People in small flats want crumbs, sand, dust and hair off their hard floors without getting a broom out, and without an app, a dock or any setting up. They need a mini robot vacuum cleaner that starts with one button, wanders about a room, turns away when something blocks it, and sweeps, sucks and wipes in one pass.

Our brand sells online. The robot arrives by parcel, and a buyer who finds it cracked, rattling or stuck in the first corner sends it back. Anything the buyer fits, empties or cleans must work by hand, without tools. A hair-wound brush must not ruin the drive. The robot must stay still while it charges, even if it was left switched on.

The maker is a plastics moulder who buys in motors and cells. Assembly is by hand, on a line set up for one size of screw, with no wet glue and no welding.

| Need | Target or limit |
|---|---|
| Yearly volume | 200,000 |
| Body, without brushes | at most 260 mm across, 70 mm high |
| Mass, ready to run | at most 600 g |
| Strip swept | at least 220 mm wide, reaching 20 mm past the body at the front corners |
| Speed on a hard floor | at least 0.2 m/s |
| Run time | 1 hour |
| Dust held between emptyings | 30 g |
| Blocked by a wall or corner | moving away within 5 s |
| Tile joints | crosses 3 mm wide |
| Charging | 5 V, at most 0.5 A, within 4 hours |
| Charging plug | micro-USB B, plug body 10.6 x 8.5 mm |
| Battery, if lithium | UN 38.3, under 20 Wh |
| Drop in its parcel | 1 m, nothing broken or loose |

The designer's answer:

## What the floor, the corner and the parcel ask

I aim for 450 g, with about 2.4 N of it on the driven wheels. Floor, brushes and cloth should drag with about 0.35 N, an estimate to be tested. A 1 m parcel drop stopped in 10 mm gives 100 g, so a 38 g cell hits its mounts with 37 N.

The hard requirement is leaving a corner, since a stuck robot comes back.

## Four choices that set the layout

| Choice | Taken | Alternative | Why it loses |
|---|---|---|---|
| Steering | One motor drives a swivelling two-wheel turret | Two wheel motors, bump switches, controller | Backing out reverses a wheel motor, and brushes geared to it would throw dirt outward. They need a motor of their own |
| Fan | Flat, under the filter | Upright, beside the tray | Scroll 65 + walls 2.8 + ground clearance 5 = 73 mm, over the 70 limit |
| Brush drive | Two rubber belts | Gear trains | They must span 71 mm, and pass a tangled brush's jam to the motor |
| Cell | 18650, 1.2 Ah | 14500, 0.8 Ah | 0.8 Ah / 0.9 A = 53 minutes |

The body is 230 mm across and 60 high over the button. The turret stands 75 mm ahead of the centre, the suction slot 22 ahead and the fan 45 behind. Two idle wheels carry the rear. The cell lies beside the dust tray.

## A turret that finds its own way out

The output shaft comes down through the turret and drives the axle by a 1:1 bevel pair. This pair is a differential: the motor can turn the wheels or swing the turret.

One wheel is tight on the axle. The other slips on a clutch at 6.6 mN m, which is 0.55 N at the 12 mm tyre radius. The shaft's moment, 12 mm times the pull, acts against a half track of 20 mm and puts 80% of the pull on the clutch wheel. The turret therefore pulls 0.55 / 0.8 = 0.69 N before it swings, twice the running drag.

When the body is blocked, the clutch slips and the tight wheel walks the turret round at 66 rpm, half a turn in 0.45 s. The tyre carries 1.2 N, so the clutch slips before the tyre on any floor with a friction over 0.55 / 1.2 = 0.46.

The base rests on a greased ring 18 mm across on the turret. It rights 2.4 N x 9 mm = 22 mN m, against 0.69 N x 21.3 mm = 15 from the pull.

## One small motor for wheels and brushes

A 130-size motor turns at 9,000 rpm. Worm, spur and bevel stages give 24 x 32/15 x 1 = 51.2, so the 24 mm wheels run at 176 rpm, or 0.22 m/s.

| Torque | mN m |
|---|---|
| At the worm wheel: 0.75 x 24 x 45% efficiency | 8.1 |
| Taken by brushes and belts, estimated | 2.5 |
| Left at the axle, after 32/15 and bevel losses | 11 |
| Needed running: 0.35 N x 12 mm | 4.2 |
| Needed when blocked | 9 |

Shafts run greased in moulded holes. The belt's pull puts 2 N / (3 x 5 mm) = 0.13 MPa on its ABS bearing; wear is to be tested.

## Sweeping wider than the body

Each brush reaches 50 mm from an axis 75 mm off the centre line, so the strip is 250 mm wide. The tips pass the rim by 25 mm. Inward they reach x = 25, inside the slot's end at 30. They pass 1 mm outside the circle in which the turret swings.

Two meshing 14-tooth gears turn the belt pulleys in opposite senses, so both front edges sweep inward. Pulleys of 8 and 20 mm give 375 x 8/20 = 150 rpm. The belts are stretched a tenth, and should slip if a brush tangles; at what torque is to be measured. Behind the slot, two leaves press the 130 mm wide cloth down with 0.25 N; how well it wipes is to be tested.

## Lifting sand and keeping it

The fan should draw 1.6 l/s at 300 Pa, an estimate to be tested. The nozzle's mouth is 371 mm², which gives 4.3 m/s; its narrower top gives 5.2. Sand falls at about 2.3 and crumbs at 3 to 4, so heavy crumbs are to be tested.

The 50 mm impeller at 11,000 rpm has a tip speed of 28.8 m/s and an ideal pressure of 1.2 x 28.8² = 995 Pa, so 300 leaves room for losses. The passage ends in a chimney 19 mm above the tray's floor, so dust that has passed it stays in. The air leaves through an oval felt, the fan and slots at the rear.

The lid lies on a bead round the tray, and suction draws it tight. Four ramped hooks hold it, and a fingernail in a side notch lifts it. The whole robot is then tipped out. That saves a lift-out box and its seals, but is clumsier. The filter's ring pulls off by two grips for cleaning.

## Pieces, materials and what the tools ask

At 200,000 a year every plastic piece earns a mould.

| Pieces | Material | Process and its demands |
|---|---|---|
| Housing, gearbox and fan halves, turret, wheels, nozzle, hoods, strap | ABS | Injection moulded; walls mostly 1.6 or 1.4, about 1° of draft |
| Worm, output gear, axle pinion, idler pulley | PA6 | Injection moulded; each meshes with acetal |
| Worm wheel, crown gear, driving pulley, brush pulleys, clutch collar | Acetal | Injection moulded; slides for the belt grooves |
| Brush hubs, impeller | PP | Injection moulded; hubs then drilled and tufted |
| Tyres, lip, filter ring | TPE | Injection moulded; stretched or trapped in place |
| Shafts, axle, idler pin | Steel C10C | Cold headed; steps let each pressed part clear the knurls before its own |
| Clutch spring | Spring steel | Coiled |
| Seal, cell pad; filter; cloth | Foam; felt; fabric | Die cut; flat outlines, foam to get a self-adhesive back |
| Board | FR4 | Etched and soldered |

Motors and their capacitors, protected cell, belts, switch, connectors, wheel pins, washer, bristles and hook-and-loop patches are bought. So are the 24 screws, all 2.6 x 8.

## Power, leads and standing still on charge

The motors draw 0.35 and 0.55 A. The switch works a MOSFET that feeds both, and the charger holds it off while the cable is in. MOSFET, charger and fuses are noted in the model, not drawn yet; standing still must be tested with the cell flat, charging and full. Each motor has a resettable fuse against a stall. The leads pass below the belts, the fan's in guides on the base, and none crosses a moving joint.

## Building it up from the base

1. The gearbox case goes on the base, the turret carrier and output shaft come from below, and the output gear is pressed on over an anvil.
2. Worm wheel, motor, cover and pulleys follow from above. The axle is laid in from below and capped.
3. Idle wheels, nozzle, brush pulleys, belts, fan, cell and board go in from above.
4. The shell takes six screws from below. Button, front panel, filter and lid close the top.

Brushes and cloth travel loose in the box, so the robot's weight does not bend the bristles. The buyer clicks the brushes on and fixes the cloth by hook-and-loop. The cell is reached through the six screws.

## Check against the brief

| Target | Verdict |
|---|---|
| 200,000 a year | Met: moulded, headed, cut or bought pieces; not costed |
| 260 x 70 mm | Met: 230 x 60 |
| 600 g | Met on estimate: about 450; to be weighed |
| Strip 220 mm, 20 past the body | Met: 250 and 25 |
| 0.2 m/s | Met at the cell's 3.7 V: 0.22 with the motor at 0.75 mN m. To be tested near the end of a charge, at 3.2 V: running takes 0.75 x (2.5 + 4.2 x 5.6 / 11) / 8.1 = 0.43 mN m, against 2.5 at stall, so the motor turns at 9,000 x (3.2 / 3.7 - 0.43 / 2.5) / (1 - 0.75 / 2.5) = 8,900 rpm. That is 0.22 m/s, but drag and brush load are estimates |
| 1 hour | Met on paper: 1.2 Ah / 0.9 A = 1.3 h |
| 30 g of dust | To be tested: about 0.1 litre lies below the chimney's top, enough for grit, tight for fluff |
| Away within 5 s | To be tested: half a turret turn takes 0.45 s |
| 3 mm joints | To be tested: 2.4 N x 1.5 mm + 4.2 = 7.8 mN m, against 8.3 before the clutch slips. A clutch 6% weak fails, so its spring must press harder, as far as grip and motor allow |
| 0.5 A, 4 h | Current not shown: the charger is planned at the limit itself, so its setting must come down by its tolerance. Time to be tested: over 1.2 / 0.5 = 2.4 h plus the taper |
| Plug | Met: window 12 x 9.5 |
| UN 38.3, 20 Wh | 4.4 Wh met; the cell supplier's report is needed |
| 1 m drop | To be tested. In the stop reckoned above, the lid of about 50 g pulls with 49 N, but its hooks hold 15, so the packing, not designed yet, must press on it |

Weak spots, all still open:

- **Stairs:** missed. Nothing senses them, and a falling robot can hurt someone below. Before release it must get floor sensors all round its rim, since the turret also drives it backwards and sideways, that switch off the motors at a drop, and be shown to stop at the top step whichever side comes first. Still to be worked out are their number and places, since bristles sweep under both front corners and could pass for floor; their circuit and leads; and the stop, since the idle wheels stand only 23 mm inside the rim, which the robot covers in 0.1 s. The model does not have these sensors yet.
- **Sharp edges:** from standstill it climbs only about 0.1 mm, since (8.3 - 4.2) / 2.4 N leaves a lever of 1.7 mm on a 12 mm wheel radius. It may take higher ones at a run, or it turns away. The brand must still say whether its buyers' tiles lie that flat; if not, the wheels need more pull.
- **Clutch:** its torque follows friction, so grease or dust on its faces shifts it. By how much must be known before the spring is settled.
- **Lid:** it is a 1.6 mm plate with two low ribs over a 120 x 116 mm mouth, and bends under a leaning hand. The stress is to be worked out, and the ribs deepened if it could crack.

design.py (build123d, millimetres) builds the pieces and their assembly, and ends with product, the parts list, where each made piece names the folder of its shop programs. Its other words: bodies: what moves as one, the first standing still; joins: how the copies of a body hold; joints: a tree, each at 0 in the pose drawn; after: joints that move first; holds_by: the pair that keeps a setting, or hand, or load; flexible: thin and springy; couples: gears, screws, belts and cables; rolls: how it runs on the floor; springs: their two ends; cables: drawn only; order: each copy with the way it comes from, and how far; show: about six seconds of the product at work; comes_out: pulls right out; along: threaded on before the wire is fixed; in_place: wound, tied or threaded where it sits; limbs: a latch, tab or flap that bends as part of its piece; yearly: how many are made in a year; spec: the ratings, loads, sizes and flows of such a product; drives: what moves each axis; tools: tool points with their payload. Part 1 of 2:

FILE: design.py
"""Mini robot vacuum cleaner of the bump-and-go kind. The button end (-y) is the front."""
import functools
from math import acos, asin, atan, atan2, cos, degrees, hypot, pi, radians, sin, sqrt, tan

from build123d import *


CUT = Mode.SUBTRACT
WALL, THIN = 1.6, 1.4  # housing, inner mouldings
DRAFT, SEAT_DRAFT = 1.0, 0.6

# Body. Housings keep their heights above the floor as their own z.
BODY_R, RIM_R, LID_R = 115, 113.5, 103
POCKET_R = LID_R + 0.7  # the gap takes the scatter of two large mouldings
BASE_Z, SEAM_Z, RIM_Z, DECK_Z, TOP_Z = 5, 11, 56, 56, 59
FLOOR_Z = BASE_Z + WALL
GROOVE_H, GROOVE_DEPTH, SEAM_GAP = 3.5, 0.45, 0.2
NOTCH_Y, NOTCH_W, NOTCH_R, NOTCH_Z = -2, 9.6, 110.7, 53
NAIL_R = 98  # the notch runs on 5 under the lid's edge
RECESS_DEPTH, RECESS_FLOOR_W, RECESS_FLANK = 3.4, 50, 52
LID_EDGE_Y, PANEL_EDGE_Y = -54, -55.3
BUTTON_Y, BUTTON_TOP, BUTTON_LOW, BUTTON_STROKE = -83, 60, 55, 2
BUTTON_GAP, BUTTON_FOOT = 0.5, 52.6
GUIDE_PINS, GUIDE_PIN_D, GUIDE_HOLE_D = ((16.2, 0), (-16.2, 0)), 2.4, 2.5  # the button's, through the board
BUTTON_BACK, BUTTON_SHOULDER, BUTTON_FRONT = (12.7, 7.4), (18.2, -4.8), -7.2
LID_HOOKS, PANEL_HOOKS = (-25, 40, 140, 205), (-138, -111, -69, -42)  # degrees round the rim
HOOK_W, HOOK_T = 8, 1.3
# Catches: radius, lower edge, and how far the barb reaches under it. A lid's hook bends aside with 2 N and lets go
# at a pull of 4 N, so the lid holds 15 N and a nail in one notch lifts it with 7 N
PANEL_CATCH, LID_CATCH, HOOK_RAMP = (103.1, 45.5, 0.6), (103.5, 40, 1.2), 40
BARB_ROOM = 0.2  # between the panel's square barbs and their catches
LEDGE_Z, RAMP_Z = PANEL_CATCH[1] - BARB_ROOM, LID_CATCH[1] - LID_CATCH[2] / tan(radians(HOOK_RAMP))
VENT_COUNT, VENT_PITCH, VENT_W, VENT_Z = 7, 6.2, 3.2, (36, 45.5)
VENT_RIB_TOP, VENT_RIB_PROUD = 46, 1
USB_WINDOW, LAMP_X, LAMP_D = (12, 9.5), 10, 2

# Tapping screws 2.6 x 8
SCREW_D, SCREW_L, PILOT_D, CLEAR_D, BOSS_D, PILOT_DEPTH = 2.6, 8, 2.1, 2.9, 5.5, 7.2
PEG_D, PEG_PLAY = 2, 0.15
SHELL_POSTS = [(s * x, y) for x, y in ((48, -84), (97, -14), (41, 88)) for s in (1, -1)]
SHELL_POST_Z, SHELL_SCREW_Z, SHELL_LUGS = 47, 44.8, (68, 45, 20, -15, -52, -75)

# Dust tray and air path. The fan draws 1.6 l/s at 300 Pa: 190 Pa across 3400 mm2 of felt, 110 Pa in slot, ducts and vents.
# That is 4.3 m/s in the nozzle's mouth and 5.2 m/s at its top; sand falls at 2.3 m/s and crumbs at 3 to 4.
TRAY_W, TRAY_Y, TRAY_R, PIT_BACK_Y, DOME_R = 120, (-38, 78), 20, 38, 44.5
TRAY_FLOOR_Z, PLATFORM_Z, CHIMNEY_TOP = 20.6, 49.9, 40
SEAT_W, LID_PLAY, LID_LIP_Z = 1.2, 0.25, 53
SPRUE_AT, SPRUE_D = (0, -6), 4
SLOT_Y, SLOT_L, SLOT_W = -22, 60, 6
NOZZLE_Z, NOZZLE_FLANGE_Z, NOZZLE_EAR_X = (3, CHIMNEY_TOP - 0.3), 14, 39
LIP_L, LIP_T, LIP_LOW, LIP_HEAD_T, LIP_HEAD_Z, LIP_EAR, LIP_ROOM = 57, 0.6, 0.3, 1.5, 10, 4.5, 2.5
LIP_Y = SLOT_Y + SLOT_W / 2 + THIN + 0.05
FILTER_L, FILTER_W, FILTER_T, FILTER_LAND, FILTER_Z, FILTER_RIBS = 85, 58, 1, 2, 52.7, 12
SEAL_T, INLET_SEAL = 2, (30, 40)  # foam, squeezed 30%

# Mop. The cloth hangs by its front half on sloping seats, 2.6 clear of the floor, and trails. Two leaves in the base
# (0.14 N/mm each) press its rear edge on the floor with 0.25 N in all, and give way at a step.
CLOTH, CLOTH_BACK_Y, CLOTH_SLOPE = (130, 50, 2), 48, 3
PATCH, PATCH_T, PATCH_X = 25, 1.5, 50  # hook and loop are 3 thick when mated
LEAF_X, LEAF_W, LEAF_ROOT_Y, LEAF_GAP = 29, 7, -4, 1.5
SHOE_W, SHOE_Y, SHOE_EDGE_Y, SHOE_Z = 28, (37, 46), 44.5, 1.3

# Turret
TURRET_Y, WELL_R, WELL_Z, ROOF_Z, WELL_RIBS = -75, 30, 25.6, 27.6, 8
WHEEL_D, WHEEL_W, HUB_D, TRACK, TREADS = 24, 8, 18, 40, 24
AXLE_Z = WHEEL_D / 2
TYRE_BORE = 17.5  # stretched 3% over the hub
SHAFT_D, PIN_D, PRESS, RUN = 3, 2, 0.05, 0.2  # a moulded bore is PRESS under its shaft, or RUN over
GEAR_RUN = 0.12  # in the bores that set the gears' centres
KNURL_FIT = 0.03  # in ABS, where the knurl does the holding
CARRIER_R, CARRIER_W, CARRIER_TOP, CARRIER_SCREW_AT = 20, 31.5, 21, (15.9, 80)
NECK_D, NECK_BORE, THRUST_Z, CAP_T = 6.65, 7.05, 21.3, 2.4
THRUST_R = 9  # 2.4 N of weight on this ring rights 22 mN m; the wheels' pull tilts the turret with 16 at most
BEVEL_M, CROWN_TEETH, AXLE_TEETH, BEVEL_BACKLASH = 0.8, 14, 14, 0.16
BEVEL_TOE, BEVEL_HEEL, BEVEL_DISC, CROWN_BACK = 4.2, 6.4, 7, 7.45  # from the cones' apex
BEVEL_D = BEVEL_M * (AXLE_TEETH + 1.25)
TROUGH_R = BEVEL_D / 2 + 0.6
PINION_FROM, PINION_END = 3, CARRIER_W / 2 - THIN - 0.15
# The axle steps down from the clutch to the tight wheel, so that each part clears the knurls before its own
CLUTCH_SEAT_D, COLLAR_SEAT_D, WHEEL_SEAT_D, WHEEL_FLOOR = 5, 4, 2.6, 1.2
AXLE_END = TRACK / 2 + WHEEL_W / 2 - WHEEL_FLOOR

# Slip clutch. Its spring presses with 4 N, and the wheel slips at 6.6 mN m, a pull of 0.55 N.
# The tyre carries 1.2 N, so on any floor with a friction over 0.46 the clutch slips first.
CLUTCH_WEB, COLLAR_D, COLLAR_L, WASHER = 2.4, 12, 2.6, (5.3, 10, 1)
SPRING_WIRE, SPRING_D, SPRING_COILS, SPRING_FREE, SPRING_L = 0.5, 6.4, 3, 8.5, 4.5
COLLAR_X, WASHER_X = (CLUTCH_WEB - TRACK) / 2, -(CLUTCH_WEB + TRACK) / 2 - WASHER[2]
HEAD_X = WASHER_X - SPRING_L

# Gearbox. Places are measured from the turret's axis. The spur gears stand at their true centres and take their
# backlash off the teeth: with all play and 0.05 of moulding error the contact ratio of both pairs stays over 1.2.
MODULE, PULLEY_M, BACKLASH, WORM_BACKLASH, SHIFT = 0.5, 0.8, 0.12, 0.06, 0.15
WHEEL_TEETH, PINION_TEETH, OUTPUT_TEETH, PULLEY_TEETH = 24, 15, 32, 14
WORM_D, WORM_FROM, WORM_L, WORM_MESH = 6, 2.2, 9.6, 8.5  # along the motor's shaft
SPUR_CENTRES = MODULE * (PINION_TEETH + OUTPUT_TEETH) / 2
PULLEY_X = PULLEY_M * PULLEY_TEETH / 2
PULLEY_Y = sqrt(SPUR_CENTRES**2 - PULLEY_X**2)
WORM_Y = PULLEY_Y + (MODULE * WHEEL_TEETH + WORM_D) / 2 + 0.1
MOTOR_X = -PULLEY_X - WORM_MESH
CASE_FLOOR_Z, SPLIT_Z, HOOD_Z, HUMP_Z = ROOF_Z + THIN, 36.6, 40.6, 44.3
GEAR_Z, GEAR_W, WORM_WHEEL_Z, WHEEL_WEB_Z, WHEEL_STEP_Z = 29.8, 3, (34.6, 38.6), 36.8, 30.8
GEARBOX_EARS = ((17, 1), (8, 21), (-27.5, 3))
GEARBOX_PEGS = ((15, 6.5), (-33.5, 5))
OUTPUT_SHAFT_Z, WHEEL_SHAFT_Z, IDLER_PIN_Z = (AXLE_Z + BEVEL_TOE, 39.2), (27.8, 48.8), (36.8, 49.5)

# 130 motor and 18650 cell, standard sizes
MOTOR_D, MOTOR_FLATS, MOTOR_L, MOTOR_NOSE, MOTOR_TAIL, MOTOR_SHAFT = 20.1, 15.1, 25, (6.15, 1.7), (10, 2.3), 9.4
TAG_X, TAG_L = 8.2, 2.2
CELL_D, CELL_L = 18.4, 69

# Side brushes
BRUSH_X, BRUSH_Y, BRUSH_WELL_R, BRUSH_WELL_Z, TOWER_TOP = 75, -50, 18, 13.2, 45.2
BELT, BELT_Z, SMALL_PULLEY_D, BIG_PULLEY_D = 1.2, 47.3, 8, 20
PULLEY_Z, PULLEY_TOP = 42.4, 49.2
JOURNAL_D, HEX_AF, HEX_PLAY = (5.8, 7.6), 4.5, 0.15
NOTCH_FLATS, BARB_FLATS, BARB_Z = 3.5, 3.7, 10.8  # all six flats are notched, so the brush clicks in however it is turned
BRUSH_R, BRUSH_HUB_R, BRUSH_HUB_Z, BRUSH_HUB_TOP = 50, 11, 2.4, 7.8
TUFTS, TUFT_D, TUFT_SQUEEZE, TUFT_ROOT, TUFT_DIP = 6, 2.3, 0.08, (7, 5.3), 10

# Fan. Places are measured from its axis.
FAN_Y, FAN_FLOOR_Z, FAN_SPLIT_Z, FAN_ROOF_Z, FAN_TOP, INLET_TOP = 45, 34.6, 41, 45.7, 46.9, 48.7
IMPELLER_D, IMPELLER_Z, IMPELLER_TOP, BLADES, INLET_D = 50, 37, 44.7, 11, 27
SCROLL_R, SCROLL_STEP, DUCT_W, DUCT_END_R = 30, 2.5, 43, 108
FAN_EARS = ((0, -37.5), (39, 9), (-35, 9))
FAN_PEGS = ((6.5, -36), (36.5, 15.5))

# Idle wheels, cell and board
IDLE_X, IDLE_Y, IDLE_PIN_L, HOOD_SCREW_Y, HOOD_T = 62, 68, 16, 18.5, 2
ARCH = (10, 27)
ARCH_Z = AXLE_Z + SHAFT_D / 2
CELL_X, CELL_Y, CELL_Z, STRAP_X, STRAP_W, STRAP_T, STRAP_DRAFT = 80, 7, 17.1, 14, 12, 2, 4
CELL_PAD = (10, 30, 2)
BOARD_W, BOARD_Y, BOARD_T, BOARD_Z, BOARD_NOSE = 60, (-28.5, 9.5), 1.6, 42.5, (8, 4.5)  # about the button's axis
BOARD_TOP = BOARD_Z + BOARD_T
BOARD_HOLES, BOARD_HOLE_D = ((15, -9), (-15, -9)), 3
SWITCH, STEM, STEM_TOP = 8.5, (3, 2), BUTTON_TOP - THIN
SWITCH_PINS = [(x, y) for y in (2.7, -2.7) for x in (-2.5, 0, 2.5)]
USB_Y = BOARD_Y[0] + 2.7
USB_Z = BOARD_TOP + 1.25
SOCKETS = {"cell": (21, 3.5, 90), "drive": (-21, 5, -90), "fan": (-21, -3.6, -90)}  # JST XH: x, y, turn
SOCKET_PITCH = 2.5
WIRE_D, WIRE_Z = 1.3, 8.2
WIRE_GUIDES, WIRE_POST, WIRE_POST_Z = ((-47, -30), (-18, 5)), (-47, -57), (29, 33.5)

BRUSHES = [(BRUSH_X, BRUSH_Y), (-BRUSH_X, BRUSH_Y)]
IDLE_WHEELS = [(IDLE_X, IDLE_Y), (-IDLE_X, IDLE_Y)]
HOOD_SCREWS = [(x, y + s * HOOD_SCREW_Y) for x, y in IDLE_WHEELS for s in (1, -1)]
STRAP_SCREWS = [(CELL_X + s * STRAP_X, CELL_Y) for s in (1, -1)]
NOZZLE_SCREWS = [(s * NOZZLE_EAR_X, SLOT_Y) for s in (1, -1)]
GEARBOX_SCREWS = [(x, TURRET_Y + y) for x, y in GEARBOX_EARS]
FAN_SCREWS = [(x, FAN_Y + y) for x, y in FAN_EARS]
BOARD_SCREWS = [(x, BUTTON_Y + y) for x, y in BOARD_HOLES]
FLOOR_VENTS = [(x, 100) for x in (-15, -5, 5, 15)]
MOP = Pos(0, CLOTH_BACK_Y) * Rot(-CLOTH_SLOPE, 0, 0)  # the cloth's rear lower edge
PATCHES = [MOP * Pos(s * PATCH_X, 1 + PATCH / 2 - CLOTH[1], CLOTH[2]) for s in (1, -1)]
LEAVES = [(LEAF_X, 0), (-LEAF_X, 0)]


def polar(r, angle):
    return r * cos(radians(angle)), r * sin(radians(angle))


def lean(height, angle=DRAFT):
    return height * tan(radians(angle))


def outline(*points, plane=Plane.XY):
    """A polygon; a third number rounds that corner."""
    with BuildSketch() as sketch:
        Polygon(*[p[:2] for p in points], align=None)
        for x, y, radius in (p for p in points if len(p) == 3 and p[2] > 0):
            fillet(sketch.vertices().sort_by_distance((x, y, 0))[0], radius)
    face = sketch.sketch.face()
    return plane * (face if face.normal_at().Z > 0 else -face)


def section(*points):
    """Half a section (r, z) for a revolve about z."""
    return outline(*points, plane=Plane.XZ)


def pad(w, h, r=0, at=(0, 0)):
    """A rectangle with round corners."""
    return outline(*[(at[0] + i * w / 2, at[1] + j * h / 2, r) for i, j in ((1, 1), (-1, 1), (-1, -1), (1, -1))])


def prism(face, z0, z1, draft=DRAFT, mode=Mode.ADD):
    """The face at z0, narrowing toward z1."""
    face = Pos(0, 0, z0) * face.face()
    solid = extrude(face if face.normal_at().Z > 0 else -face, abs(z1 - z0), taper=draft, mode=Mode.PRIVATE)
    add(solid if z1 > z0 else solid.mirror(Plane.XY.offset(z0)), mode=mode)


def pin(d, z0, z1, draft=0.0, mode=Mode.ADD):
    """A round boss or hole, d across at z0 and narrowing toward z1, at the current locations."""
    low, high = (d / 2, d / 2 - lean(abs(z1 - z0), draft))[:: 1 if z1 > z0 else -1]
    with Locations((0, 0, (z0 + z1) / 2)):
        Cone(low, high, abs(z1 - z0), mode=mode) if draft else Cylinder(low, abs(z1 - z0), mode=mode)


def lead_in(d, z, into, size=0.3):
    """A chamfer on the mouth of a hole that runs from z upward (into = 1) or downward (-1)."""
    pin(d + 2 * size, z, z + into * (size + 0.05), 45, CUT)


def screw_post(foot, top, pillar=False):
    """A boss with a pilot hole. A tall one stands on a wider pillar that is cored from below."""
    step = top - PILOT_DEPTH - 1.2
    with BuildPart() as post:
        pin(BOSS_D, top, foot - 0.2, -DRAFT)
        if pillar:
            pin(BOSS_D + 1.7, step, foot - 0.2, -DRAFT)
        pin(PILOT_D, top, top - PILOT_DEPTH, mode=CUT)
        lead_in(PILOT_D, top, -1)
    return post.part


def rib(a, b, z0, z1, t=1.0):
    """A rib from a to b that stands on z0 and is t thick at its edge, z1."""
    turn = degrees(atan2(b[1] - a[1], b[0] - a[0]))
    root = pad(hypot(b[0] - a[0], b[1] - a[1]), t + 2 * lean(abs(z1 - z0), 0.6))
    return block(Pos((a[0] + b[0]) / 2, (a[1] + b[1]) / 2) * Rot(0, 0, turn) * root, z0, z1, 0.6)


def block(face, z0, z1, draft=DRAFT):
    """A prism that is kept for a pattern."""
    with BuildPart() as part:
        prism(face, z0, z1, draft)
    return part.part


def slot(length, width, at=(0, 0)):
    with BuildSketch() as sketch:
        with Locations(at):
            SlotOverall(length, width)
    return sketch.sketch


# ---------------------------------------------------------------- housing
# Forms take an inset: 0 is the skin, a wall's thickness the room inside.
def recess_outline(r, inset):
    """The rear recess, where the wall's radius is r."""
    floor, half = r - RECESS_DEPTH - inset, RECESS_FLOOR_W / 2 + inset * 0.3
    y, (dy, dx) = sqrt(floor**2 - half**2), polar(20, RECESS_FLANK)
    with BuildSketch() as sketch:
        with BuildLine():
            ThreePointArc((-half, y), (0, floor), (half, y))
            Polyline((half, y), (half + dx, y + dy), (-half - dx, y + dy), (-half, y))
        make_face()
    return sketch.sketch.face()


def wall_r(z):
    return BODY_R - (BODY_R - RIM_R) * (z - SEAM_Z - GROOVE_H) / (RIM_Z - SEAM_Z - GROOVE_H)


def side_notch(inset):
    """A groove down the wall, and a step at its top where a nail gets under the lid."""
    t, low = inset, SEAM_Z - 2
    with BuildPart() as notch:
        prism(pad(30, NOTCH_W + 2 * t, 0, (NAIL_R - t + 15, NOTCH_Y)), TOP_Z, low)
        floor = NOTCH_R - t + lean(NOTCH_Z - low)
        extrude(section((90, low), (floor, low), (NOTCH_R - t, NOTCH_Z - t, 0.6), (90, NOTCH_Z - t)), 20, both=True, mode=CUT)
    return notch.part


@functools.cache
def drum_form(inset):
    low, t = SEAM_Z + SEAM_GAP - (1 if inset else 0), inset
    crest = TOP_Z - 0.1 - 1.3 * t
    with BuildPart() as form:
        revolve(section((0, low), (wall_r(low) - t, low), (RIM_R - t, RIM_Z - 0.8 * t, 0.8), (POCKET_R + t - 0.5, crest), (0, crest)), Axis.Z)
        add([side_notch(t), side_notch(t).mirror(Plane.YZ)], mode=CUT)
        extrude(Pos(0, 0, TOP_Z) * recess_outline(wall_r(TOP_Z), t), 50, dir=(0, wall_r(0) - wall_r(50), -50), mode=CUT)
        if not inset:
            # Recess and notches blend into the wall and the rim
            upper = lambda: form.edges().filter_by(lambda e: (e @ 0.5).Z > SEAM_Z + 1)
            fillet(upper().filter_by(lambda e: (e @ 0.5).Y > POCKET_R and abs((e @ 0.5).X) < RECESS_FLOOR_W / 2 + 5), 0.7)
            notches = upper().filter_by(lambda e: abs((e @ 0.5).Y - NOTCH_Y) < NOTCH_W and abs((e @ 0.5).X) > NAIL_R - 1 and not e.is_interior)
            fillet(notches.filter_by(lambda e: e.geom_type == GeomType.HYPERBOLA or (e @ 0.5).Z > RIM_Z - 0.5), 0.5)
        pin(2 * (POCKET_R + t), TOP_Z, DECK_Z - t, DRAFT, CUT)
    return form.part


def shell_form(inset):
    with BuildPart() as form:
        add(drum_form(inset))
        prism(tray_outline(inset), DECK_Z, PLATFORM_Z - inset, 1.5, CUT)
        prism(pit_outline(inset), PLATFORM_Z + 0.5, TRAY_FLOOR_Z - inset, 1.5, CUT)
    return form.part


def tray_outline(grow):
    return pad(TRAY_W + 2 * grow, TRAY_Y[1] - TRAY_Y[0] + 2 * grow, TRAY_R + grow, (0, sum(TRAY_Y) / 2))


def pit_outline(grow):
    """The deep part of the tray, which wraps round the fan's dome."""
    grow -= lean(DECK_Z - PLATFORM_Z - 0.5, 1.5)
    side, front, back = TRAY_W / 2 + grow, TRAY_Y[0] - grow, PIT_BACK_Y + grow
    with BuildSketch() as sketch:
        add(outline((side, back), (-side, back), (-side, front, TRAY_R + grow), (side, front, TRAY_R + grow)))
        with Locations((0, FAN_Y)):
            Circle(DOME_R - grow, mode=CUT)
        fillet(sketch.vertices().group_by(Axis.Y)[-1], 4 + grow)
    return sketch.sketch


def chimney_outline(grow):
    """It laps the nozzle over 20 mm with 0.3 of play, which lets by 2% of the air."""
    more = 2 * (THIN + 0.3 + grow)
    return slot(SLOT_L + more, SLOT_W + more, (0, SLOT_Y))


def filter_outline(grow):
    return slot(FILTER_L + 2 * grow, FILTER_W + 2 * grow)


def filter_seat():
    """A collar and ribs hold the felt off the platform, so that all of it passes air to the fan's inlet."""
    with BuildPart() as seat:
        with PolarLocations(0, FILTER_RIBS, 180 / FILTER_RIBS):
            add(rib((INLET_D / 2 + 3, 0), (FILTER_L / 2, 0), PLATFORM_Z - 0.2, FILTER_Z))
        prism(filter_outline(-FILTER_LAND / 2), PLATFORM_Z - 0.2, FILTER_Z + 1, 0, Mode.INTERSECT)
        add(block(filter_outline(0.1), PLATFORM_Z - 0.2, FILTER_Z) - block(filter_outline(-FILTER_LAND), FILTER_Z, PLATFORM_Z - 0.2))
    return seat.part


def vent_places(count):
    return [(k - (count - 1) / 2) * VENT_PITCH for k in range(count)]


def vent_cores():
    """Exhaust slots, drawn toward the rear."""
    face = lambda x: Plane.XZ.offset(-104) * pad(VENT_W, VENT_Z[1] - VENT_Z[0], 1.2, (x, sum(VENT_Z) / 2))
    return [extrude(face(x), 16, taper=-0.6, dir=(0, 1, 0), mode=Mode.PRIVATE) for x in vent_places(VENT_COUNT)]


def socket_cores():
    """Openings for a micro-USB B plug (body 10.6 x 8.5) and the charge lamp, drawn toward the front."""
    faces = pad(*USB_WINDOW, 2, (0, USB_Z)), Pos(LAMP_X, USB_Z) * Face(Wire.make_circle(LAMP_D / 2))
    return [extrude(Plane.XZ.offset(110) * face, 10, taper=-1, mode=Mode.PRIVATE) for face in faces]


@functools.cache
def make_upper_shell():
    under = DECK_Z - WALL
    with BuildPart() as shell:
        add(shell_form(0))
        # Ribs between the exhaust slots
        feet = [(x, sqrt((BODY_R - RECESS_DEPTH) ** 2 - x**2)) for x in vent_places(VENT_COUNT - 1)]
        add([block(pad(2, 8, 0, (x, y + VENT_RIB_PROUD - 4)), SEAM_Z + GROOVE_H, VENT_RIB_TOP, SEAT_DRAFT) for x, y in feet])
        add(shell_form(WALL), mode=CUT)
        # Seam groove
        add(block(pad(240, 240), SEAM_Z, SEAM_Z + GROOVE_H, 0) - Pos(0, 0, GROOVE_H) * base_form(GROOVE_DEPTH), mode=CUT)
        # Chimney: dust that has passed it can't fall back
        prism(chimney_outline(THIN), TRAY_FLOOR_Z - WALL, CHIMNEY_TOP)
        prism(chimney_outline(0), TRAY_FLOOR_Z - WALL, CHIMNEY_TOP, mode=CUT)
        prism(chimney_outline(0.6), TRAY_FLOOR_Z - WALL, TRAY_FLOOR_Z - WALL + 0.7, 45, CUT)
        # The sprue is clipped under the tray, out of sight
        with Locations(SPRUE_AT):
            pin(SPRUE_D, SEAM_Z + SEAM_GAP, TRAY_FLOOR_Z - WALL + 0.2, -1.5)
        # The lid lies on a bead round the tray's mouth, and the suction draws it tight
        add(block(tray_outline(SEAT_W), DECK_Z, TOP_Z - WALL, 3) - block(tray_outline(0), DECK_Z, TOP_Z - WALL, -8))
        with Locations((0, FAN_Y)):
            add(filter_seat())
            pin(INLET_D + 2 * THIN + 1.2, PLATFORM_Z - WALL, PLATFORM_Z, mode=CUT)
        with Locations(*SHELL_POSTS):
            pin(BOSS_D, SHELL_POST_Z, under + 0.2, -DRAFT)
            pin(PILOT_D, SHELL_POST_Z, SHELL_POST_Z + PILOT_DEPTH, mode=CUT)
            lead_in(PILOT_D, SHELL_POST_Z, 1)
        # Keepers take the push when a brush goes on
        with Locations(*BRUSHES):
            pin(7.4, PULLEY_TOP + 0.6, under + 0.2, -DRAFT)
            pin(5.2, PULLEY_TOP + 0.6, under, DRAFT, CUT)
        # A slot and a catch for each hook
        for angles, (r, low, _), room in ((LID_HOOKS, LID_CATCH, 4.5), (PANEL_HOOKS, PANEL_CATCH, 3)):
            with Locations(*[Rot(0, 0, angle) for angle in angles]):
                add(block(pad(1.5, HOOK_W + 3, 0, (r + 0.75, 0)), under + 0.2, low, 0.6))
                add(block(pad(room, HOOK_W + 1, 0, (r - room / 2, 0)), under, DECK_Z, 0), mode=CUT)
        prism(Pos(0, BUTTON_Y) * button_outline(BUTTON_GAP + 1.35), under, DECK_Z, 0, CUT)
        add(vent_cores() + socket_cores(), mode=CUT)
    return shell.part


def top_form(inset):
    """The matte disc that lid and front panel share."""
    low = DECK_Z - (1 if inset else 0)
    with BuildPart() as form:
        revolve(section((0, low), (LID_R - inset, low), (LID_R - inset - 0.1, TOP_Z - inset, 0.4), (0, TOP_Z - inset)), Axis.Z)
    return form.part


def hook_span(inner, low):
    """As wide as a hook, from that radius outward."""
    return block(pad(8, HOOK_W, 0, (inner + 4, 0)), DECK_Z + 1.5, low, 3)


@functools.cache
def hook(catch, crest, ramp, lead):
    """A snap hook under the disc's edge. Its barb is square (ramp 90) and stays in, or is ramped and lets go under a finger's pull."""
    root, out, reach, tip = LID_R - 0.2, LID_R - 0.05, catch[0] + catch[2] + 0.1, crest - 0.5 - lead
    with BuildPart() as part:
        extrude(section((root - HOOK_T, DECK_Z + 1.5), (root - HOOK_T + lean(DECK_Z - tip), tip), (root, tip), (reach, crest - 0.5), (reach, crest),
                        (out, crest + lean(reach - out, 90 - ramp)), (root, DECK_Z + 1.5)), HOOK_W, both=True)
        add(hook_span(LID_R - 4, tip - 1), mode=Mode.INTERSECT)
    return part.part


@functools.cache
def make_lid():
    under = TOP_Z - WALL
    with BuildPart() as lid:
        add(top_form(0))
        add(top_form(WALL), mode=CUT)
        prism(pad(250, 120, 0, (0, LID_EDGE_Y - 60)), TOP_Z, DECK_Z, 0, CUT)
        half = sqrt((LID_R - 1) ** 2 - LID_EDGE_Y**2)
        add(rib((-half, LID_EDGE_Y + 1.5), (half, LID_EDGE_Y + 1.5), under, DECK_Z))
        # A lip laps the tray's mouth and centres the lid, and ribs keep it flat
        prism(tray_outline(lean(WALL, 1.5) - LID_PLAY), under, LID_LIP_Z, 1.5)
        prism(tray_outline(-LID_PLAY - 1.1), LID_LIP_Z, under, 0.6, CUT)
        add([rib((0.8 - TRAY_W / 2, y), (TRAY_W / 2 - 0.8, y), under, DECK_Z - 1, 0.9) for y in (-10, 8)])
        with Locations(*[Rot(0, 0, angle) for angle in LID_HOOKS]):
            add(hook(LID_CATCH, RAMP_Z, HOOK_RAMP, 4.5))
    return lid.part


def button_outline(grow):
    (bx, by), (sx, sy) = BUTTON_BACK, BUTTON_SHOULDER
    with BuildSketch() as sketch:
        with BuildLine():
            Polyline((sx, sy), (bx, by), (-bx, by), (-sx, sy))
            ThreePointArc((-sx, sy), (0, BUTTON_FRONT), (sx, sy))
        make_face()
        fillet(sketch.vertices().group_by(Axis.Y)[-1], 4.5)
        fillet(sketch.vertices().group_by(Axis.Y)[0], 2.5)
        if grow:
            offset(amount=grow)
    return sketch.sketch


@functools.cache
def make_front_panel():
    under, edge = TOP_Z - WALL, LID_EDGE_Y - 0.3
    with BuildPart() as panel:
        add(top_form(0))
        add(top_form(WALL), mode=CUT)
        prism(pad(250, 200, 0, (0, edge + 100)), TOP_Z, DECK_Z, 0, CUT)
        # The seam's floor
        prism(pad(250, 10, 0, (0, PANEL_EDGE_Y + 5)), TOP_Z, TOP_Z - 0.6, 10, CUT)
        half = sqrt((LID_R - 1) ** 2 - (edge - 1.5) ** 2)
        add(rib((-half, edge - 1.5), (half, edge - 1.5), under, DECK_Z))
        # A collar guides the button, and sets the panel in the deck so that its hooks can't slide off
        prism(Pos(0, BUTTON_Y) * button_outline(BUTTON_GAP + 1.2), under, DECK_Z - WALL)
        prism(Pos(0, BUTTON_Y) * button_outline(BUTTON_GAP), DECK_Z - WALL, TOP_Z, mode=CUT)
        with Locations(*[Rot(0, 0, angle) for angle in PANEL_HOOKS]):
            add(hook(PANEL_CATCH, LEDGE_Z, 90, 3.5))
    return panel.part


@functools.cache
def make_button():
    with BuildPart() as button:
        prism(button_outline(0.05), BUTTON_FOOT, BUTTON_TOP)
        fillet(button.edges().group_by(Axis.Z)[-1], 0.7)
        # A flange keeps it under the panel
        prism(button_outline(BUTTON_GAP + 0.9), BUTTON_FOOT, BUTTON_FOOT + 1.2)
        prism(button_outline(-1.15), BUTTON_FOOT, STEM_TOP, mode=CUT)
        # It is pressed on the switch's 3 x 2 stem, and two pins that run in the board keep it level
        mouth = BUTTON_LOW + 0.4
        prism(pad(STEM[0] + 2.4, STEM[1] + 2.4, 1), STEM_TOP, mouth)
        prism(pad(STEM[0] - PRESS, STEM[1] - PRESS), mouth, STEM_TOP, 0, CUT)
        prism(pad(STEM[0] + 0.7, STEM[1] + 0.7), mouth, mouth + 0.5, 45, CUT)
        with Locations(*GUIDE_PINS):
            pin(GUIDE_PIN_D, BUTTON_FOOT, BOARD_Z, SEAT_DRAFT)
            pin(GUIDE_PIN_D - 2 * lean(BUTTON_FOOT - BOARD_Z, SEAT_DRAFT), BOARD_Z, BOARD_Z - 0.8, 30)
    return button.part


@functools.cache
def base_form(inset):
    t, top = inset, SEAM_Z + (1 if inset else 0)
    with BuildPart() as form:
        revolve(section((0, BASE_Z + t), (BODY_R - 0.15 - t, BASE_Z + t, max(1.5 - t, 0.6)), (BODY_R - t, top), (0, top)), Axis.Z)
        for side in (1, -1):
            r, w = NOTCH_R + lean(NOTCH_Z - SEAM_Z), NOTCH_W - 2 * lean(TOP_Z - SEAM_Z)
            prism(pad(30, w + 2 * t + 0.2, 0.6 + t, (side * (r - t + 14.9), NOTCH_Y)), BASE_Z, top, mode=CUT)
        extrude(Pos(0, 0, top) * recess_outline(BODY_R, t), 10, dir=(0, -0.3, -10), mode=CUT)
    return form.part


def nozzle_opening():
    with BuildSketch() as sketch:
        add(slot(SLOT_L + 2 * THIN + 0.6, SLOT_W + 2 * THIN + 0.6, (0, SLOT_Y)))
        add(pad(LIP_L + 1.4, 6, 0, (0, LIP_Y + LIP_ROOM - 3)))
    return sketch.sketch


def turret_well():
    """The ring under its ribbed roof puts the robot's weight on the turret; 300 N there stress the roof to 35 MPa."""
    deep, shallow = THRUST_Z + 0.5, WHEEL_D + 0.7
    with BuildPart() as ribs:
        with PolarLocations(0, WELL_RIBS, 180 / WELL_RIBS):
            add(rib((NECK_BORE / 2 + 1, 0), (WELL_R + 0.3, 0), WELL_Z + 0.2, deep, 1.3))
        revolve(section((THRUST_R + 2, deep), (TRACK / 2 - 3, shallow), (WELL_R + 1, shallow), (WELL_R + 1, deep)), Axis.Z, mode=CUT)
    with BuildPart() as well:
        pin(2 * (WELL_R + WALL), ROOF_Z, BASE_Z + 0.5, -DRAFT)
        pin(2 * WELL_R, WELL_Z, BASE_Z, -DRAFT, CUT)
        pin(2 * THRUST_R + THIN, THRUST_Z, WELL_Z, -DRAFT)
        pin(2 * THRUST_R - THIN, THRUST_Z, WELL_Z, DRAFT, CUT)
        pin(NECK_BORE + 3.2, deep, WELL_Z, -DRAFT)
        add(ribs.part)
        bore(NECK_BORE, deep, ROOF_Z)
    return well.part


def brush_tower():
    """A well for the hub, and above it two bearings for the pulley's shaft."""
    step, (low, high) = BRUSH_WELL_Z + 3, (d + RUN + 0.05 for d in JOURNAL_D)
    with BuildPart() as tower:
        pin(2 * (BRUSH_WELL_R + WALL), BRUSH_WELL_Z + WALL, BASE_Z + 0.5, -DRAFT)
        pin(2 * BRUSH_WELL_R, BRUSH_WELL_Z, BASE_Z, -DRAFT, CUT)
        pin(high + 2.6, TOWER_TOP, BRUSH_WELL_Z + WALL, -0.6)
        pin(high, TOWER_TOP, step, SEAT_DRAFT, CUT)
        pin(low, step, BRUSH_WELL_Z, SEAT_DRAFT, CUT)
        lead_in(low, step, -1)
    return tower.part


def shell_pillar():
    """It takes a screw from below, and the shell's boss in a cup."""
    with BuildPart() as pillar:
        pin(8.8, SHELL_POST_Z + 1.5, BASE_Z + 0.5, -0.6)
        pin(6, SHELL_SCREW_Z, BASE_Z, -0.6, CUT)
        pin(CLEAR_D, SHELL_SCREW_Z, SHELL_POST_Z, mode=CUT)
        pin(BOSS_D + 0.5, SHELL_POST_Z, SHELL_POST_Z + 1.5, -10, CUT)
    return pillar.part


def arch_opening():
    return block(pad(ARCH[0] + 0.3, ARCH[1] + 0.3, 1.5), BASE_Z, ARCH_Z)


def wheel_arch():
    """With cradles for the idle wheel's pin, and bosses for its hood."""
    w, l = ARCH
    with BuildPart() as arch:
        prism(pad(w + 2 * WALL + 0.2, l + 2 * WALL + 0.2, 3), FLOOR_Z, ARCH_Z)
        prism(pad(IDLE_PIN_L + 3.4, SHAFT_D + 3.2, 1), FLOOR_Z, ARCH_Z)
        add([rib((0, s * (l / 2 + 1)), (0, s * (HOOD_SCREW_Y - 2)), FLOOR_Z, ARCH_Z - 0.5, 2) for s in (1, -1)])
        add(arch_opening(), mode=CUT)
        cradle = Plane.YZ * Pos(0, AXLE_Z + 3) * Rot(0, 0, 90) * slot(6 + SHAFT_D + 0.06, SHAFT_D + 0.06)
        extrude(cradle, IDLE_PIN_L / 2 + 0.2, both=True, mode=CUT)
        # The pockets for the pin's ends are cored down to the floor
        for side in (1, -1):
            prism(pad(1.5, SHAFT_D + 0.3, 0, (side * (IDLE_PIN_L / 2 - 0.45), 0)), ARCH_Z, FLOOR_Z, mode=CUT)
        with Locations((0, HOOD_SCREW_Y), (0, -HOOD_SCREW_Y)):
            add(screw_post(FLOOR_Z, ARCH_Z))
    return arch.part


def cell_cradle():
    """Saddles and end stops for an 18650 cell."""
    stop = CELL_L / 2 + 1.3
    with BuildPart() as cradle:
        for y, half in ((27, CELL_D / 2 + 2.3), (stop, 4)):
            add([rib((-half, s * y), (half, s * y), FLOOR_Z, CELL_Z - 2, 1.2) for s in (1, -1)])
        # Buttresses take the cell's blow in a fall
        add([rib((x, s * stop), (x, s * (stop + 9)), FLOOR_Z, CELL_Z - 2.2) for x in (3, -3) for s in (1, -1)])
        with Locations((0, 0, CELL_Z)):
            Cylinder(CELL_D / 2 + 0.5, 60, rotation=(90, 0, 0), mode=CUT)
    return cradle.part


def patch_seat(place, grow):
    """A sloping pocket for a hook patch; with a wall's growth, the pad that holds it."""
    with BuildPart() as seat:
        prism(pad(PATCH + 2 + 2 * grow, PATCH + 2 + 2 * grow, 1 + grow, tuple(place.position)[:2]), BASE_Z + grow / 2, BASE_Z + 6, 3)
        split(bisect_by=Plane(place).offset(2 * PATCH_T + grow), keep=Keep.BOTTOM)
    return seat.part


def leaf_outline(grow):
    """A stem that ends in a shoe."""
    stem, shoe, front, back = LEAF_W / 2 + grow, SHOE_W / 2 + grow, SHOE_Y[0] - grow, SHOE_Y[1] + grow
    right = [(stem, LEAF_ROOT_Y, 0), (stem, front, 2 - grow), (shoe, front, 1 + grow), (shoe, back, 1 + grow)]
    return outline(*right, *[(-x, y, r) for x, y, r in right[::-1]])


def leaf_edge():
    """It presses the cloth, and is drawn 0.9 into it. Its skids ride over steps when no cloth is on."""
    half = SHOE_W / 2 - 1
    with BuildPart() as skid:
        add(rib((0, SHOE_Y[0] + 0.5), (0, SHOE_EDGE_Y), BASE_Z, SHOE_Z))
        extrude(outline((SHOE_Y[0], BASE_Z), (SHOE_Y[0], SHOE_Z), (SHOE_EDGE_Y - 0.6, SHOE_Z), (SHOE_Y[0] + 1, BASE_Z), plane=Plane.YZ), 2, both=True, mode=CUT)
    with BuildPart() as edge:
        add(rib((-half, SHOE_EDGE_Y), (half, SHOE_EDGE_Y), BASE_Z, SHOE_Z, 1.2))
        with Locations(*[(k * (half - 1), 0) for k in (-1, 0, 1)]):
            add(skid.part)
    return edge.part


def base_ribs():
    """Stiffeners, lugs that centre the shell, and forks that pinch the fan's leads."""
    inner = wall_r(SEAM_Z + 3) - WALL - 0.1
    with BuildPart() as lug:
        add(rib((inner - 4, 0), (inner, 0), FLOOR_Z - 0.2, SEAM_Z + 3))
        add(rib((inner - 1, 0), (BODY_R - 1, 0), FLOOR_Z - 0.2, SEAM_Z - 0.5, 0.9))
    with BuildPart() as ribs:
        prism(pad(24, 92, 5, (0, 45)), FLOOR_Z, FLOOR_Z + 3.5)
        prism(pad(21.8, 89.8, 3.9, (0, 45)), FLOOR_Z + 3.5, FLOOR_Z, mode=CUT)
        with Locations(*[Rot(0, 0, turn) for angle in SHELL_LUGS for turn in (angle, 180 - angle)]):
            add(lug.part)
        with Locations(*[(x + s * (WIRE_D + 0.52), y) for x, y in WIRE_GUIDES for s in (1, -1)]):
            add(rib((0, -2), (0, 2), FLOOR_Z, FLOOR_Z + 5))
    return ribs.part


@functools.cache
def make_base():
    """All but its skirt is."""
    gearbox_z, fan_z = SPLIT_Z - THIN, FAN_SPLIT_Z - THIN
    with BuildPart() as base:
        add(base_form(0))
        add(base_form(WALL), mode=CUT)
        prism(nozzle_opening(), BASE_Z, FLOOR_Z, 0, CUT)
        with Locations((CELL_X, CELL_Y)):
            add(cell_cradle())
        for places, d, z, draft, feature in (([(0, TURRET_Y)], 2 * WELL_R, WELL_Z, DRAFT, turret_well()),
                                             (BRUSHES, 2 * BRUSH_WELL_R, BRUSH_WELL_Z, DRAFT, brush_tower()),
                                             (SHELL_POSTS, 6, SHELL_SCREW_Z, 0.6, shell_pillar())):
            with Locations(*places):
                pin(d, z, BASE_Z, -draft, CUT)
                add(feature)
        # Seat for the fan motor's tail
        with Locations((0, FAN_Y)):
            pin(MOTOR_TAIL[0] + 2.8, FAN_FLOOR_Z - MOTOR_L - 0.2, FLOOR_Z, -DRAFT)
            pin(MOTOR_TAIL[0] + 0.4, FAN_FLOOR_Z - MOTOR_L, FLOOR_Z, mode=CUT)
        # Screw posts, cored from below where they are tall
        for places, foot, top, core_d in ((GEARBOX_SCREWS, ROOF_Z, gearbox_z, 0), (BOARD_SCREWS, ROOF_Z, BOARD_Z, 2.4), (FAN_SCREWS, FLOOR_Z, fan_z, 4.4),
                                          (NOZZLE_SCREWS, FLOOR_Z, NOZZLE_FLANGE_Z, 0), (STRAP_SCREWS, FLOOR_Z, CELL_Z, 2.4)):
            pillar = core_d > 4
            with Locations(*places):
                add(screw_post(foot, top, pillar))
                if core_d:
                    pin(core_d, top - PILOT_DEPTH - 1.2 - THIN * pillar, WELL_Z if foot == ROOF_Z else BASE_Z, -DRAFT, CUT)
        with Locations(*IDLE_WHEELS):
            add(arch_opening(), mode=CUT)
            add(wheel_arch())
        # A slotted post keeps the drive motor's long lead out of the belt
        with Locations(WIRE_POST):
            pin(BOSS_D, WIRE_POST_Z[1], FLOOR_Z - 0.2, -DRAFT)
            pin(2.4, WIRE_POST_Z[0] - THIN, BASE_Z, -DRAFT, CUT)
            add(block(pad(WIRE_D + 0.05, 8), *WIRE_POST_Z[::-1], SEAT_DRAFT), mode=CUT)
        with Locations(*FLOOR_VENTS):
            add(block(pad(3.5, 10, 1), BASE_Z, FLOOR_Z, 0), mode=CUT)
        add(base_ribs())
        add([patch_seat(place, WALL) for place in PATCHES])
        add([patch_seat(place, 0) for place in PATCHES], mode=CUT)
        with Locations(*LEAVES):
            add(block(leaf_outline(LEAF_GAP), BASE_Z, FLOOR_Z, 0) - block(leaf_outline(0), BASE_Z, FLOOR_Z, 0), mode=CUT)
            add(leaf_edge())
    return base.part


# ---------------------------------------------------------------- gears
def toothed(teeth, flank):
    """A wheel with a tooth on +x. flank: (radius, half the tooth's angle) at root, base, middle and tip."""
    edges, step = [], 360 / teeth
    for k in range(teeth):
        down, up = ([polar(r, k * step + s * half) for r, half in flank] for s in (-1, 1))
        for root, *curve in (down, up):
            edges += [Edge.make_three_point_arc(*curve), Edge.make_line(root, curve[0])]
        edges.append(Edge.make_three_point_arc(down[3], polar(flank[3][0], k * step), up[3]))
        edges.append(Edge.make_three_point_arc(up[0], polar(flank[0][0], (k + 0.5) * step), polar(flank[0][0], (k + 1) * step - flank[0][1])))
    return Face(Wire(edges))


def spur_outline(teeth, shift=0.0, module=MODULE, backlash=BACKLASH):
    """Involute teeth of 20 degrees."""
    pitch, angle = module * teeth / 2, radians(20)
    base, root, tip = pitch * cos(angle), pitch - module * (1.25 - shift), pitch + module * (1 + shift)
    involute = lambda r: tan(acos(base / r)) - acos(base / r)
    half = lambda r: degrees((module * (pi / 2 + 2 * shift * tan(angle)) - backlash / 2) / (2 * pitch) + involute(pitch) - involute(r))
    start = max(base, root + 0.1)
    return toothed(teeth, [(root, half(start))] + [(r, half(r)) for r in (start, 0.6 * start + 0.4 * tip, tip)])


def bevel_teeth(teeth, mate, toe, heel):
    """Straight bevel teeth with their apex at the origin, between the planes z = toe and z = heel."""
    cone, distance = atan2(teeth, mate), BEVEL_M * hypot(teeth, mate) / 2
    base, root, tip = asin(sin(cone) * cos(radians(20))), cone - atan(1.25 * BEVEL_M / distance), cone + atan(0.9 * BEVEL_M / distance)
    involute = lambda g: acos(min(cos(g) / cos(base), 1)) / sin(base) - acos(min(tan(base) / tan(g), 1))
    half = lambda g: degrees(pi / 2 / teeth - BEVEL_BACKLASH / (2 * BEVEL_M * teeth) + involute(cone) - involute(g))
    start = max(base, root + 0.02)
    flank = [(root, half(start))] + [(g, half(g)) for g in (start, 0.6 * start + 0.4 * tip, tip)]
    return loft([Pos(0, 0, z) * toothed(teeth, [(z * tan(g), h) for g, h in flank]) for z in (toe, heel)], ruled=True)


def bore(d, z0, z1, size=0.3):
    """A hole right through, with a lead-in at each end."""
    pin(d, z0, z1, mode=CUT)
    lead_in(d, z0, 1, size)
    lead_in(d, z1, -1, size)


@functools.cache
def make_worm():
    """One right-hand start. The motor's shaft bottoms in its bore."""
    lead, root, out = pi * MODULE, WORM_D / 2 - 1.25 * MODULE, WORM_D / 2 + MODULE
    half = lambda r: lead / 4 + WORM_BACKLASH / 2 + lean(r - WORM_D / 2, 20)
    with BuildPart() as turn:
        sweep(section((root, -half(root)), (out + 0.2, -half(out + 0.2)), (out + 0.2, half(out + 0.2)), (root, half(root))),
              Edge.make_helix(lead, lead, WORM_D / 2), is_frenet=True)
    with BuildPart() as worm:
        Cylinder(out, WORM_L, rotation=(0, 0, 45), align=(Align.CENTER, Align.CENTER, Align.MIN))
        chamfer(worm.edges().filter_by(GeomType.CIRCLE), 1)
        for k in range(-5, 3):
            with Locations((0, 0, WORM_MESH - WORM_FROM + k * lead)):
                add(turn.part, mode=CUT)
        pin(PIN_D - PRESS, 0, MOTOR_SHAFT - WORM_FROM, mode=CUT)
        lead_in(PIN_D - PRESS, 0, 1, 0.2)
        pin(PIN_D, WORM_L, WORM_L - 1.2, 3, CUT)
    return worm.part


@functools.cache
def make_worm_wheel():
    """The worm's wheel and the pinion under it, in one. The shaft's lower shoulder stops on the step in its bore."""
    low, (z0, z1) = GEAR_Z - 0.2, WORM_WHEEL_Z
    with BuildPart() as wheel:
        prism(spur_outline(WHEEL_TEETH, backlash=WORM_BACKLASH), z0, z1, 0)
        pin(8, z1, WHEEL_WEB_Z, 3, CUT)
        prism(spur_outline(PINION_TEETH, SHIFT), GEAR_Z, z0, 0)
        pin(4.4, low, GEAR_Z)
        pin(PIN_D + 0.1, low, WHEEL_STEP_Z, mode=CUT)
        pin(SHAFT_D - PRESS, WHEEL_STEP_Z, WHEEL_WEB_Z, mode=CUT)
        lead_in(SHAFT_D - PRESS, WHEEL_WEB_Z, -1)
    return wheel.part


@functools.cache
def make_output_gear():
    """Pressed down to the output shaft's shoulder."""
    low, top, hub = GEAR_Z - 0.1, GEAR_Z + GEAR_W + 0.2, SPLIT_Z - 0.5
    with BuildPart() as gear:
        prism(spur_outline(OUTPUT_TEETH, -SHIFT), GEAR_Z + 0.2, top, 0)
        pin(12, top, top - 1.4, 3, CUT)
        pin(5.4, low, GEAR_Z + 0.2)
        pin(5.4, top - 1.4, hub, DRAFT)
        bore(PIN_D - PRESS, low, hub, 0.2)
    return gear.part


def groove(d, flange):
    """The belt's groove at pitch diameter d, for a revolve."""
    root, w = (d - BELT) / 2, BELT / 2 + 0.1
    return section((root, BELT_Z - w), (flange + 0.1, BELT_Z - w - 0.25), (flange + 0.1, BELT_Z + w + 0.25), (root, BELT_Z + w))


def geared_pulley(hole):
    flange = SMALL_PULLEY_D / 2 + BELT / 2
    with BuildPart() as pulley:
        prism(spur_outline(PULLEY_TEETH, module=PULLEY_M), PULLEY_Z, PULLEY_Z + GEAR_W, 0)
        pin(2 * flange - 0.9, PULLEY_Z + GEAR_W, BELT_Z)
        pin(2 * flange, BELT_Z, PULLEY_TOP)
        revolve(groove(SMALL_PULLEY_D, flange), Axis.Z, mode=CUT)
        bore(hole, PULLEY_Z, PULLEY_TOP, 0.2)
    return pulley.part


@functools.cache
def make_driving_pulley():
    return geared_pulley(PIN_D - PRESS)


@functools.cache
def make_idler_pulley():
    return geared_pulley(SHAFT_D + GEAR_RUN)


def bevel_gear(teeth, mate):
    """Teeth on a disc; the cones' apex is the origin."""
    with BuildPart() as gear:
        bevel_teeth(teeth, mate, BEVEL_TOE, BEVEL_HEEL)
        pin(BEVEL_D, BEVEL_HEEL, 0, 0, Mode.INTERSECT)
        pin(BEVEL_D, BEVEL_HEEL, BEVEL_DISC)
    return gear.part


@functools.cache
def make_crown_gear():
    """Pressed against the output shaft's head. Its hub runs under the carrier's top, which sets the depth of mesh."""
    with BuildPart() as gear:
        add(bevel_gear(CROWN_TEETH, AXLE_TEETH))
        pin(6, BEVEL_DISC, CROWN_BACK)
        bore(SHAFT_D - PRESS, BEVEL_TOE, CROWN_BACK, 0.2)
    return gear.part


@functools.cache
def make_axle_pinion():
    """Pressed against the axle's shoulder. The carrier's wall runs between its sleeve and the tight wheel."""
    with BuildPart() as pinion:
        add(bevel_gear(AXLE_TEETH, CROWN_TEETH))
        pin(5, BEVEL_TOE, PINION_FROM)
        pin(5.7, BEVEL_DISC, PINION_END, DRAFT)
        bore(SHAFT_D - PRESS, PINION_FROM, PINION_END, 0.2)
    return pinion.part

def wire_profile(steps, head=None):
    """(r, z) of a pointed steel shaft. steps: each diameter and where it ends; head: its diameter and height."""
    c, points, start = 0.3, [], 0
    for d, end in (*steps, (head[0], steps[-1][1] + head[1])) if head else steps:
        points += [(d / 2, start), (d / 2, end)]
        start = end
    (tip, _), *middle, (r, top) = points
    return [(0, 0), (tip - c, 0), (tip, c), *middle, (r, top - c), (r - c, top), (0, top)]


def wire_shaft(*sizes):
    with BuildPart() as shaft:
        revolve(section(*wire_profile(*sizes)), Axis.Z)
    return shaft.part


def steps_from(tip, *steps):
    """Diameters, and the places in the robot where they end, as lengths from the shaft's tip."""
    return [(d, abs(end - tip)) for d, end in steps]


# Every knurl lies on a step that is thinner than the bores it has to pass, and ends at a shoulder or head
OUTPUT_SHAFT = steps_from(OUTPUT_SHAFT_Z[1], (PIN_D, GEAR_Z - 0.1), (SHAFT_D, OUTPUT_SHAFT_Z[0])), (4.6, 0.9)
WHEEL_SHAFT = steps_from(WHEEL_SHAFT_Z[0], (PIN_D, WHEEL_STEP_Z), (SHAFT_D, PULLEY_Z), (PIN_D, WHEEL_SHAFT_Z[1])), None
IDLER_PIN = steps_from(IDLER_PIN_Z[0], (PIN_D, PULLEY_Z - 0.2), (SHAFT_D, IDLER_PIN_Z[1])), (4.6, 0.9)
DRIVE_AXLE = steps_from(AXLE_END, (WHEEL_SEAT_D, (TRACK - WHEEL_W) / 2), (SHAFT_D, PINION_FROM), (COLLAR_SEAT_D, COLLAR_X), (CLUTCH_SEAT_D, HEAD_X)), (7.5, 1.2)


def make_output_shaft():
    return wire_shaft(*OUTPUT_SHAFT)


def make_worm_wheel_shaft():
    return wire_shaft(*WHEEL_SHAFT)


def make_idler_pin():
    return wire_shaft(*IDLER_PIN)


def make_drive_axle():
    return wire_shaft(*DRIVE_AXLE)


# ---------------------------------------------------------------- gearbox
CHAMBER_X, HOOD_FRONT = (MOTOR_X + THIN, 10.7), 3
MOTOR_BAY = (MOTOR_L + 0.4, MOTOR_D + 0.5, (MOTOR_X - MOTOR_L / 2 - 0.1, WORM_Y))


def chamber_outline(grow, front=-10.7):
    """Round the gears and the worm."""
    left, right, g = CHAMBER_X[0] - grow, CHAMBER_X[1] + grow, grow
    return outline((left, front - g, min(9, 4 - front / 2) + g), (right, front - g, min(9, 4 - front / 2) + g), (right, 15 + g, 2 + g),
                   (1.6 + g, 15 + g), (1.6 + g, WORM_Y + 4.3 + g, 1 + g), (left, WORM_Y + 4.3 + g))


def bay_outline(grow):
    return pad(MOTOR_BAY[0] + 2 * grow, MOTOR_BAY[1] + 2 * grow, 0.3 + grow, MOTOR_BAY[2])


def gearbox_flange():
    with BuildSketch() as sketch:
        add([chamber_outline(THIN + 0.3), bay_outline(THIN + 0.3)])
        add([pad(14, 12, 3.3, (13.5, 3.5)), pad(12, 12, 3.3, (5.5, 18.5)), pad(13, 12, 3.3, (-30, 5.5))])
    return sketch.sketch


def motor_seats():
    """For the nose, the tail and the tags of a 130 motor."""
    with BuildPart() as seats:
        for x, d in ((MOTOR_X + 1, MOTOR_NOSE[0] + 0.06), (MOTOR_X - MOTOR_L - 1.2, MOTOR_TAIL[0] + 0.15)):
            with Locations((x, WORM_Y, SPLIT_Z)):
                Cylinder(d / 2, 3, rotation=(0, 90, 0))
        with Locations((MOTOR_X - MOTOR_L - 1.2, WORM_Y, SPLIT_Z)):
            Box(3, MOTOR_D - 1, 3.6)
    return seats.part


GEAR_AXES = ((0, 0), (-PULLEY_X, PULLEY_Y))  # output shaft, worm wheel shaft


@functools.cache
def make_gearbox_case():
    with BuildPart() as case:
        for form in (chamber_outline, bay_outline):
            prism(form(THIN), SPLIT_Z - THIN, ROOF_Z + 0.2)
        prism(gearbox_flange(), SPLIT_Z, SPLIT_Z - THIN, 0)
        for form in (chamber_outline, bay_outline):
            prism(form(0), SPLIT_Z, CASE_FLOOR_Z, mode=CUT)
        # A spigot centres it on the swivel
        pin(NECK_BORE - 0.1, ROOF_Z + 0.2, WELL_Z + 0.9)
        for at, d in zip(GEAR_AXES, (SHAFT_D, PIN_D)):
            with Locations(at):
                pin(d + 2.4, CASE_FLOOR_Z, GEAR_Z - 0.4)
                pin(d + GEAR_RUN, WELL_Z, GEAR_Z, mode=CUT)
                lead_in(d + GEAR_RUN, GEAR_Z - 0.4, -1, 0.2)
        lead_in(SHAFT_D + GEAR_RUN, WELL_Z + 0.9, 1)
        add(motor_seats(), mode=CUT)
        with Locations(*GEARBOX_EARS):
            pin(CLEAR_D, SPLIT_Z - THIN, SPLIT_Z, mode=CUT)
        with Locations(*GEARBOX_PEGS):
            pin(PEG_D, SPLIT_Z, SPLIT_Z + THIN)
    return case.part


@functools.cache
def make_gearbox_cover():
    hood = lambda grow: chamber_outline(grow, HOOD_FRONT)
    with BuildPart() as cover:
        prism(gearbox_flange(), SPLIT_Z, SPLIT_Z + THIN, 0)
        prism(hood(THIN), SPLIT_Z + THIN, HOOD_Z + THIN)
        prism(bay_outline(THIN), SPLIT_Z + THIN, HUMP_Z + THIN)
        prism(hood(0), SPLIT_Z, HOOD_Z, mode=CUT)
        prism(bay_outline(0), SPLIT_Z, HUMP_Z, mode=CUT)
        pin(PIN_D + 2.8, SPLIT_Z + THIN, OUTPUT_SHAFT_Z[1] + 0.4, DRAFT)
        with Locations((PULLEY_X, PULLEY_Y), (-PULLEY_X, PULLEY_Y)):
            pin(5.6, HOOD_Z + THIN, PULLEY_Z - 0.2)
        # The idler's pin is pressed into a boss, down to its shoulder
        with Locations((PULLEY_X, PULLEY_Y)):
            pin(4.8, SPLIT_Z, HOOD_Z, -DRAFT)
            pin(PIN_D - KNURL_FIT, SPLIT_Z, PULLEY_Z, mode=CUT)
            lead_in(PIN_D - KNURL_FIT, PULLEY_Z - 0.2, -1, 0.2)
        # The bearing that takes the belt's pull reaches down into the worm wheel: 2 N on 3 x 5, greased
        with Locations(GEAR_AXES[1]):
            pin(5.7, WHEEL_WEB_Z + 0.4, HOOD_Z, -DRAFT)
        for at, d, mouth in zip(GEAR_AXES, (PIN_D, SHAFT_D), (SPLIT_Z, WHEEL_WEB_Z + 0.4)):
            with Locations(at):
                pin(d + GEAR_RUN, mouth, PULLEY_Z, mode=CUT)
                lead_in(d + GEAR_RUN, mouth, 1, 0.2)
        add(motor_seats(), mode=CUT)
        for places, d in ((GEARBOX_EARS, CLEAR_D), (GEARBOX_PEGS, PEG_D + PEG_PLAY)):
            with Locations(*places):
                pin(d, SPLIT_Z, SPLIT_Z + THIN, mode=CUT)
    return cover.part


# ---------------------------------------------------------------- turret and wheels
# Both screws lie toward the pinion, so the cap fits one way only
CARRIER_SCREWS = [polar(CARRIER_SCREW_AT[0], s * CARRIER_SCREW_AT[1]) for s in (1, -1)]


def carrier_outline(grow):
    with BuildSketch() as sketch:
        Circle(CARRIER_R + grow)
        Rectangle(CARRIER_W + 2 * grow, 50, mode=Mode.INTERSECT)
        fillet(sketch.vertices(), 2.5 + grow)
    return sketch.sketch


def axle_seat(grow=0.0):
    """For the axle's thin journal beside the pinion and its thick one beside the clutch."""
    with BuildPart() as seat:
        for d, side in ((SHAFT_D, 1), (COLLAR_SEAT_D, -1)):
            with Locations((side * CARRIER_W / 2, 0, AXLE_Z)):
                Cylinder((d + RUN) / 2 + grow, 8, rotation=(0, 90, 0))
    return seat.part


@functools.cache
def make_turret_carrier():
    under = CARRIER_TOP - THIN
    with BuildPart() as carrier:
        prism(carrier_outline(0), AXLE_Z, CARRIER_TOP)
        prism(carrier_outline(-THIN), AXLE_Z, under, mode=CUT)
        # The base rests on a wide greased ring, which keeps it upright. The output shaft centres it, and the neck takes knocks
        pin(2 * THRUST_R + 2, CARRIER_TOP, THRUST_Z, 5)
        pin(2 * THRUST_R - 2, THRUST_Z, CARRIER_TOP, 5, CUT)
        pin(NECK_D, CARRIER_TOP, WELL_Z + 0.1, SEAT_DRAFT)
        pin(NECK_D - 0.1, WELL_Z + 0.1, WELL_Z + 0.5, 45)
        bore(SHAFT_D + GEAR_RUN + 0.05, under, WELL_Z + 0.5)
        # The bosses reach into the cap and locate it
        with Locations(*CARRIER_SCREWS):
            pin(BOSS_D, AXLE_Z - 0.8, under, -DRAFT)
            pin(PILOT_D + 0.08, AXLE_Z - 0.8, AXLE_Z - 0.8 + PILOT_DEPTH + 0.4, SEAT_DRAFT, CUT)
            lead_in(PILOT_D, AXLE_Z - 0.8, 1)
        add(axle_seat(), mode=CUT)
    return carrier.part


@functools.cache
def make_turret_cap():
    def trough(r, length):
        with BuildPart() as part:
            with Locations((0, 0, AXLE_Z)):
                Cylinder(r, CARRIER_W + 2, rotation=(0, 90, 0))
            prism(pad(length, 30), AXLE_Z, 0, mode=Mode.INTERSECT)
        return part.part

    with BuildPart() as cap:
        prism(carrier_outline(0), AXLE_Z, AXLE_Z - CAP_T)
        add(trough(TROUGH_R + THIN, CARRIER_W))
        add(trough(TROUGH_R, CARRIER_W - 2 * THIN), mode=CUT)
        with Locations(*CARRIER_SCREWS):
            pin(CLEAR_D, AXLE_Z - CAP_T, AXLE_Z, mode=CUT)
            pin(BOSS_D + 0.2, AXLE_Z - 0.8, AXLE_Z, -5, CUT)
        add(axle_seat(), mode=CUT)
    return cap.part
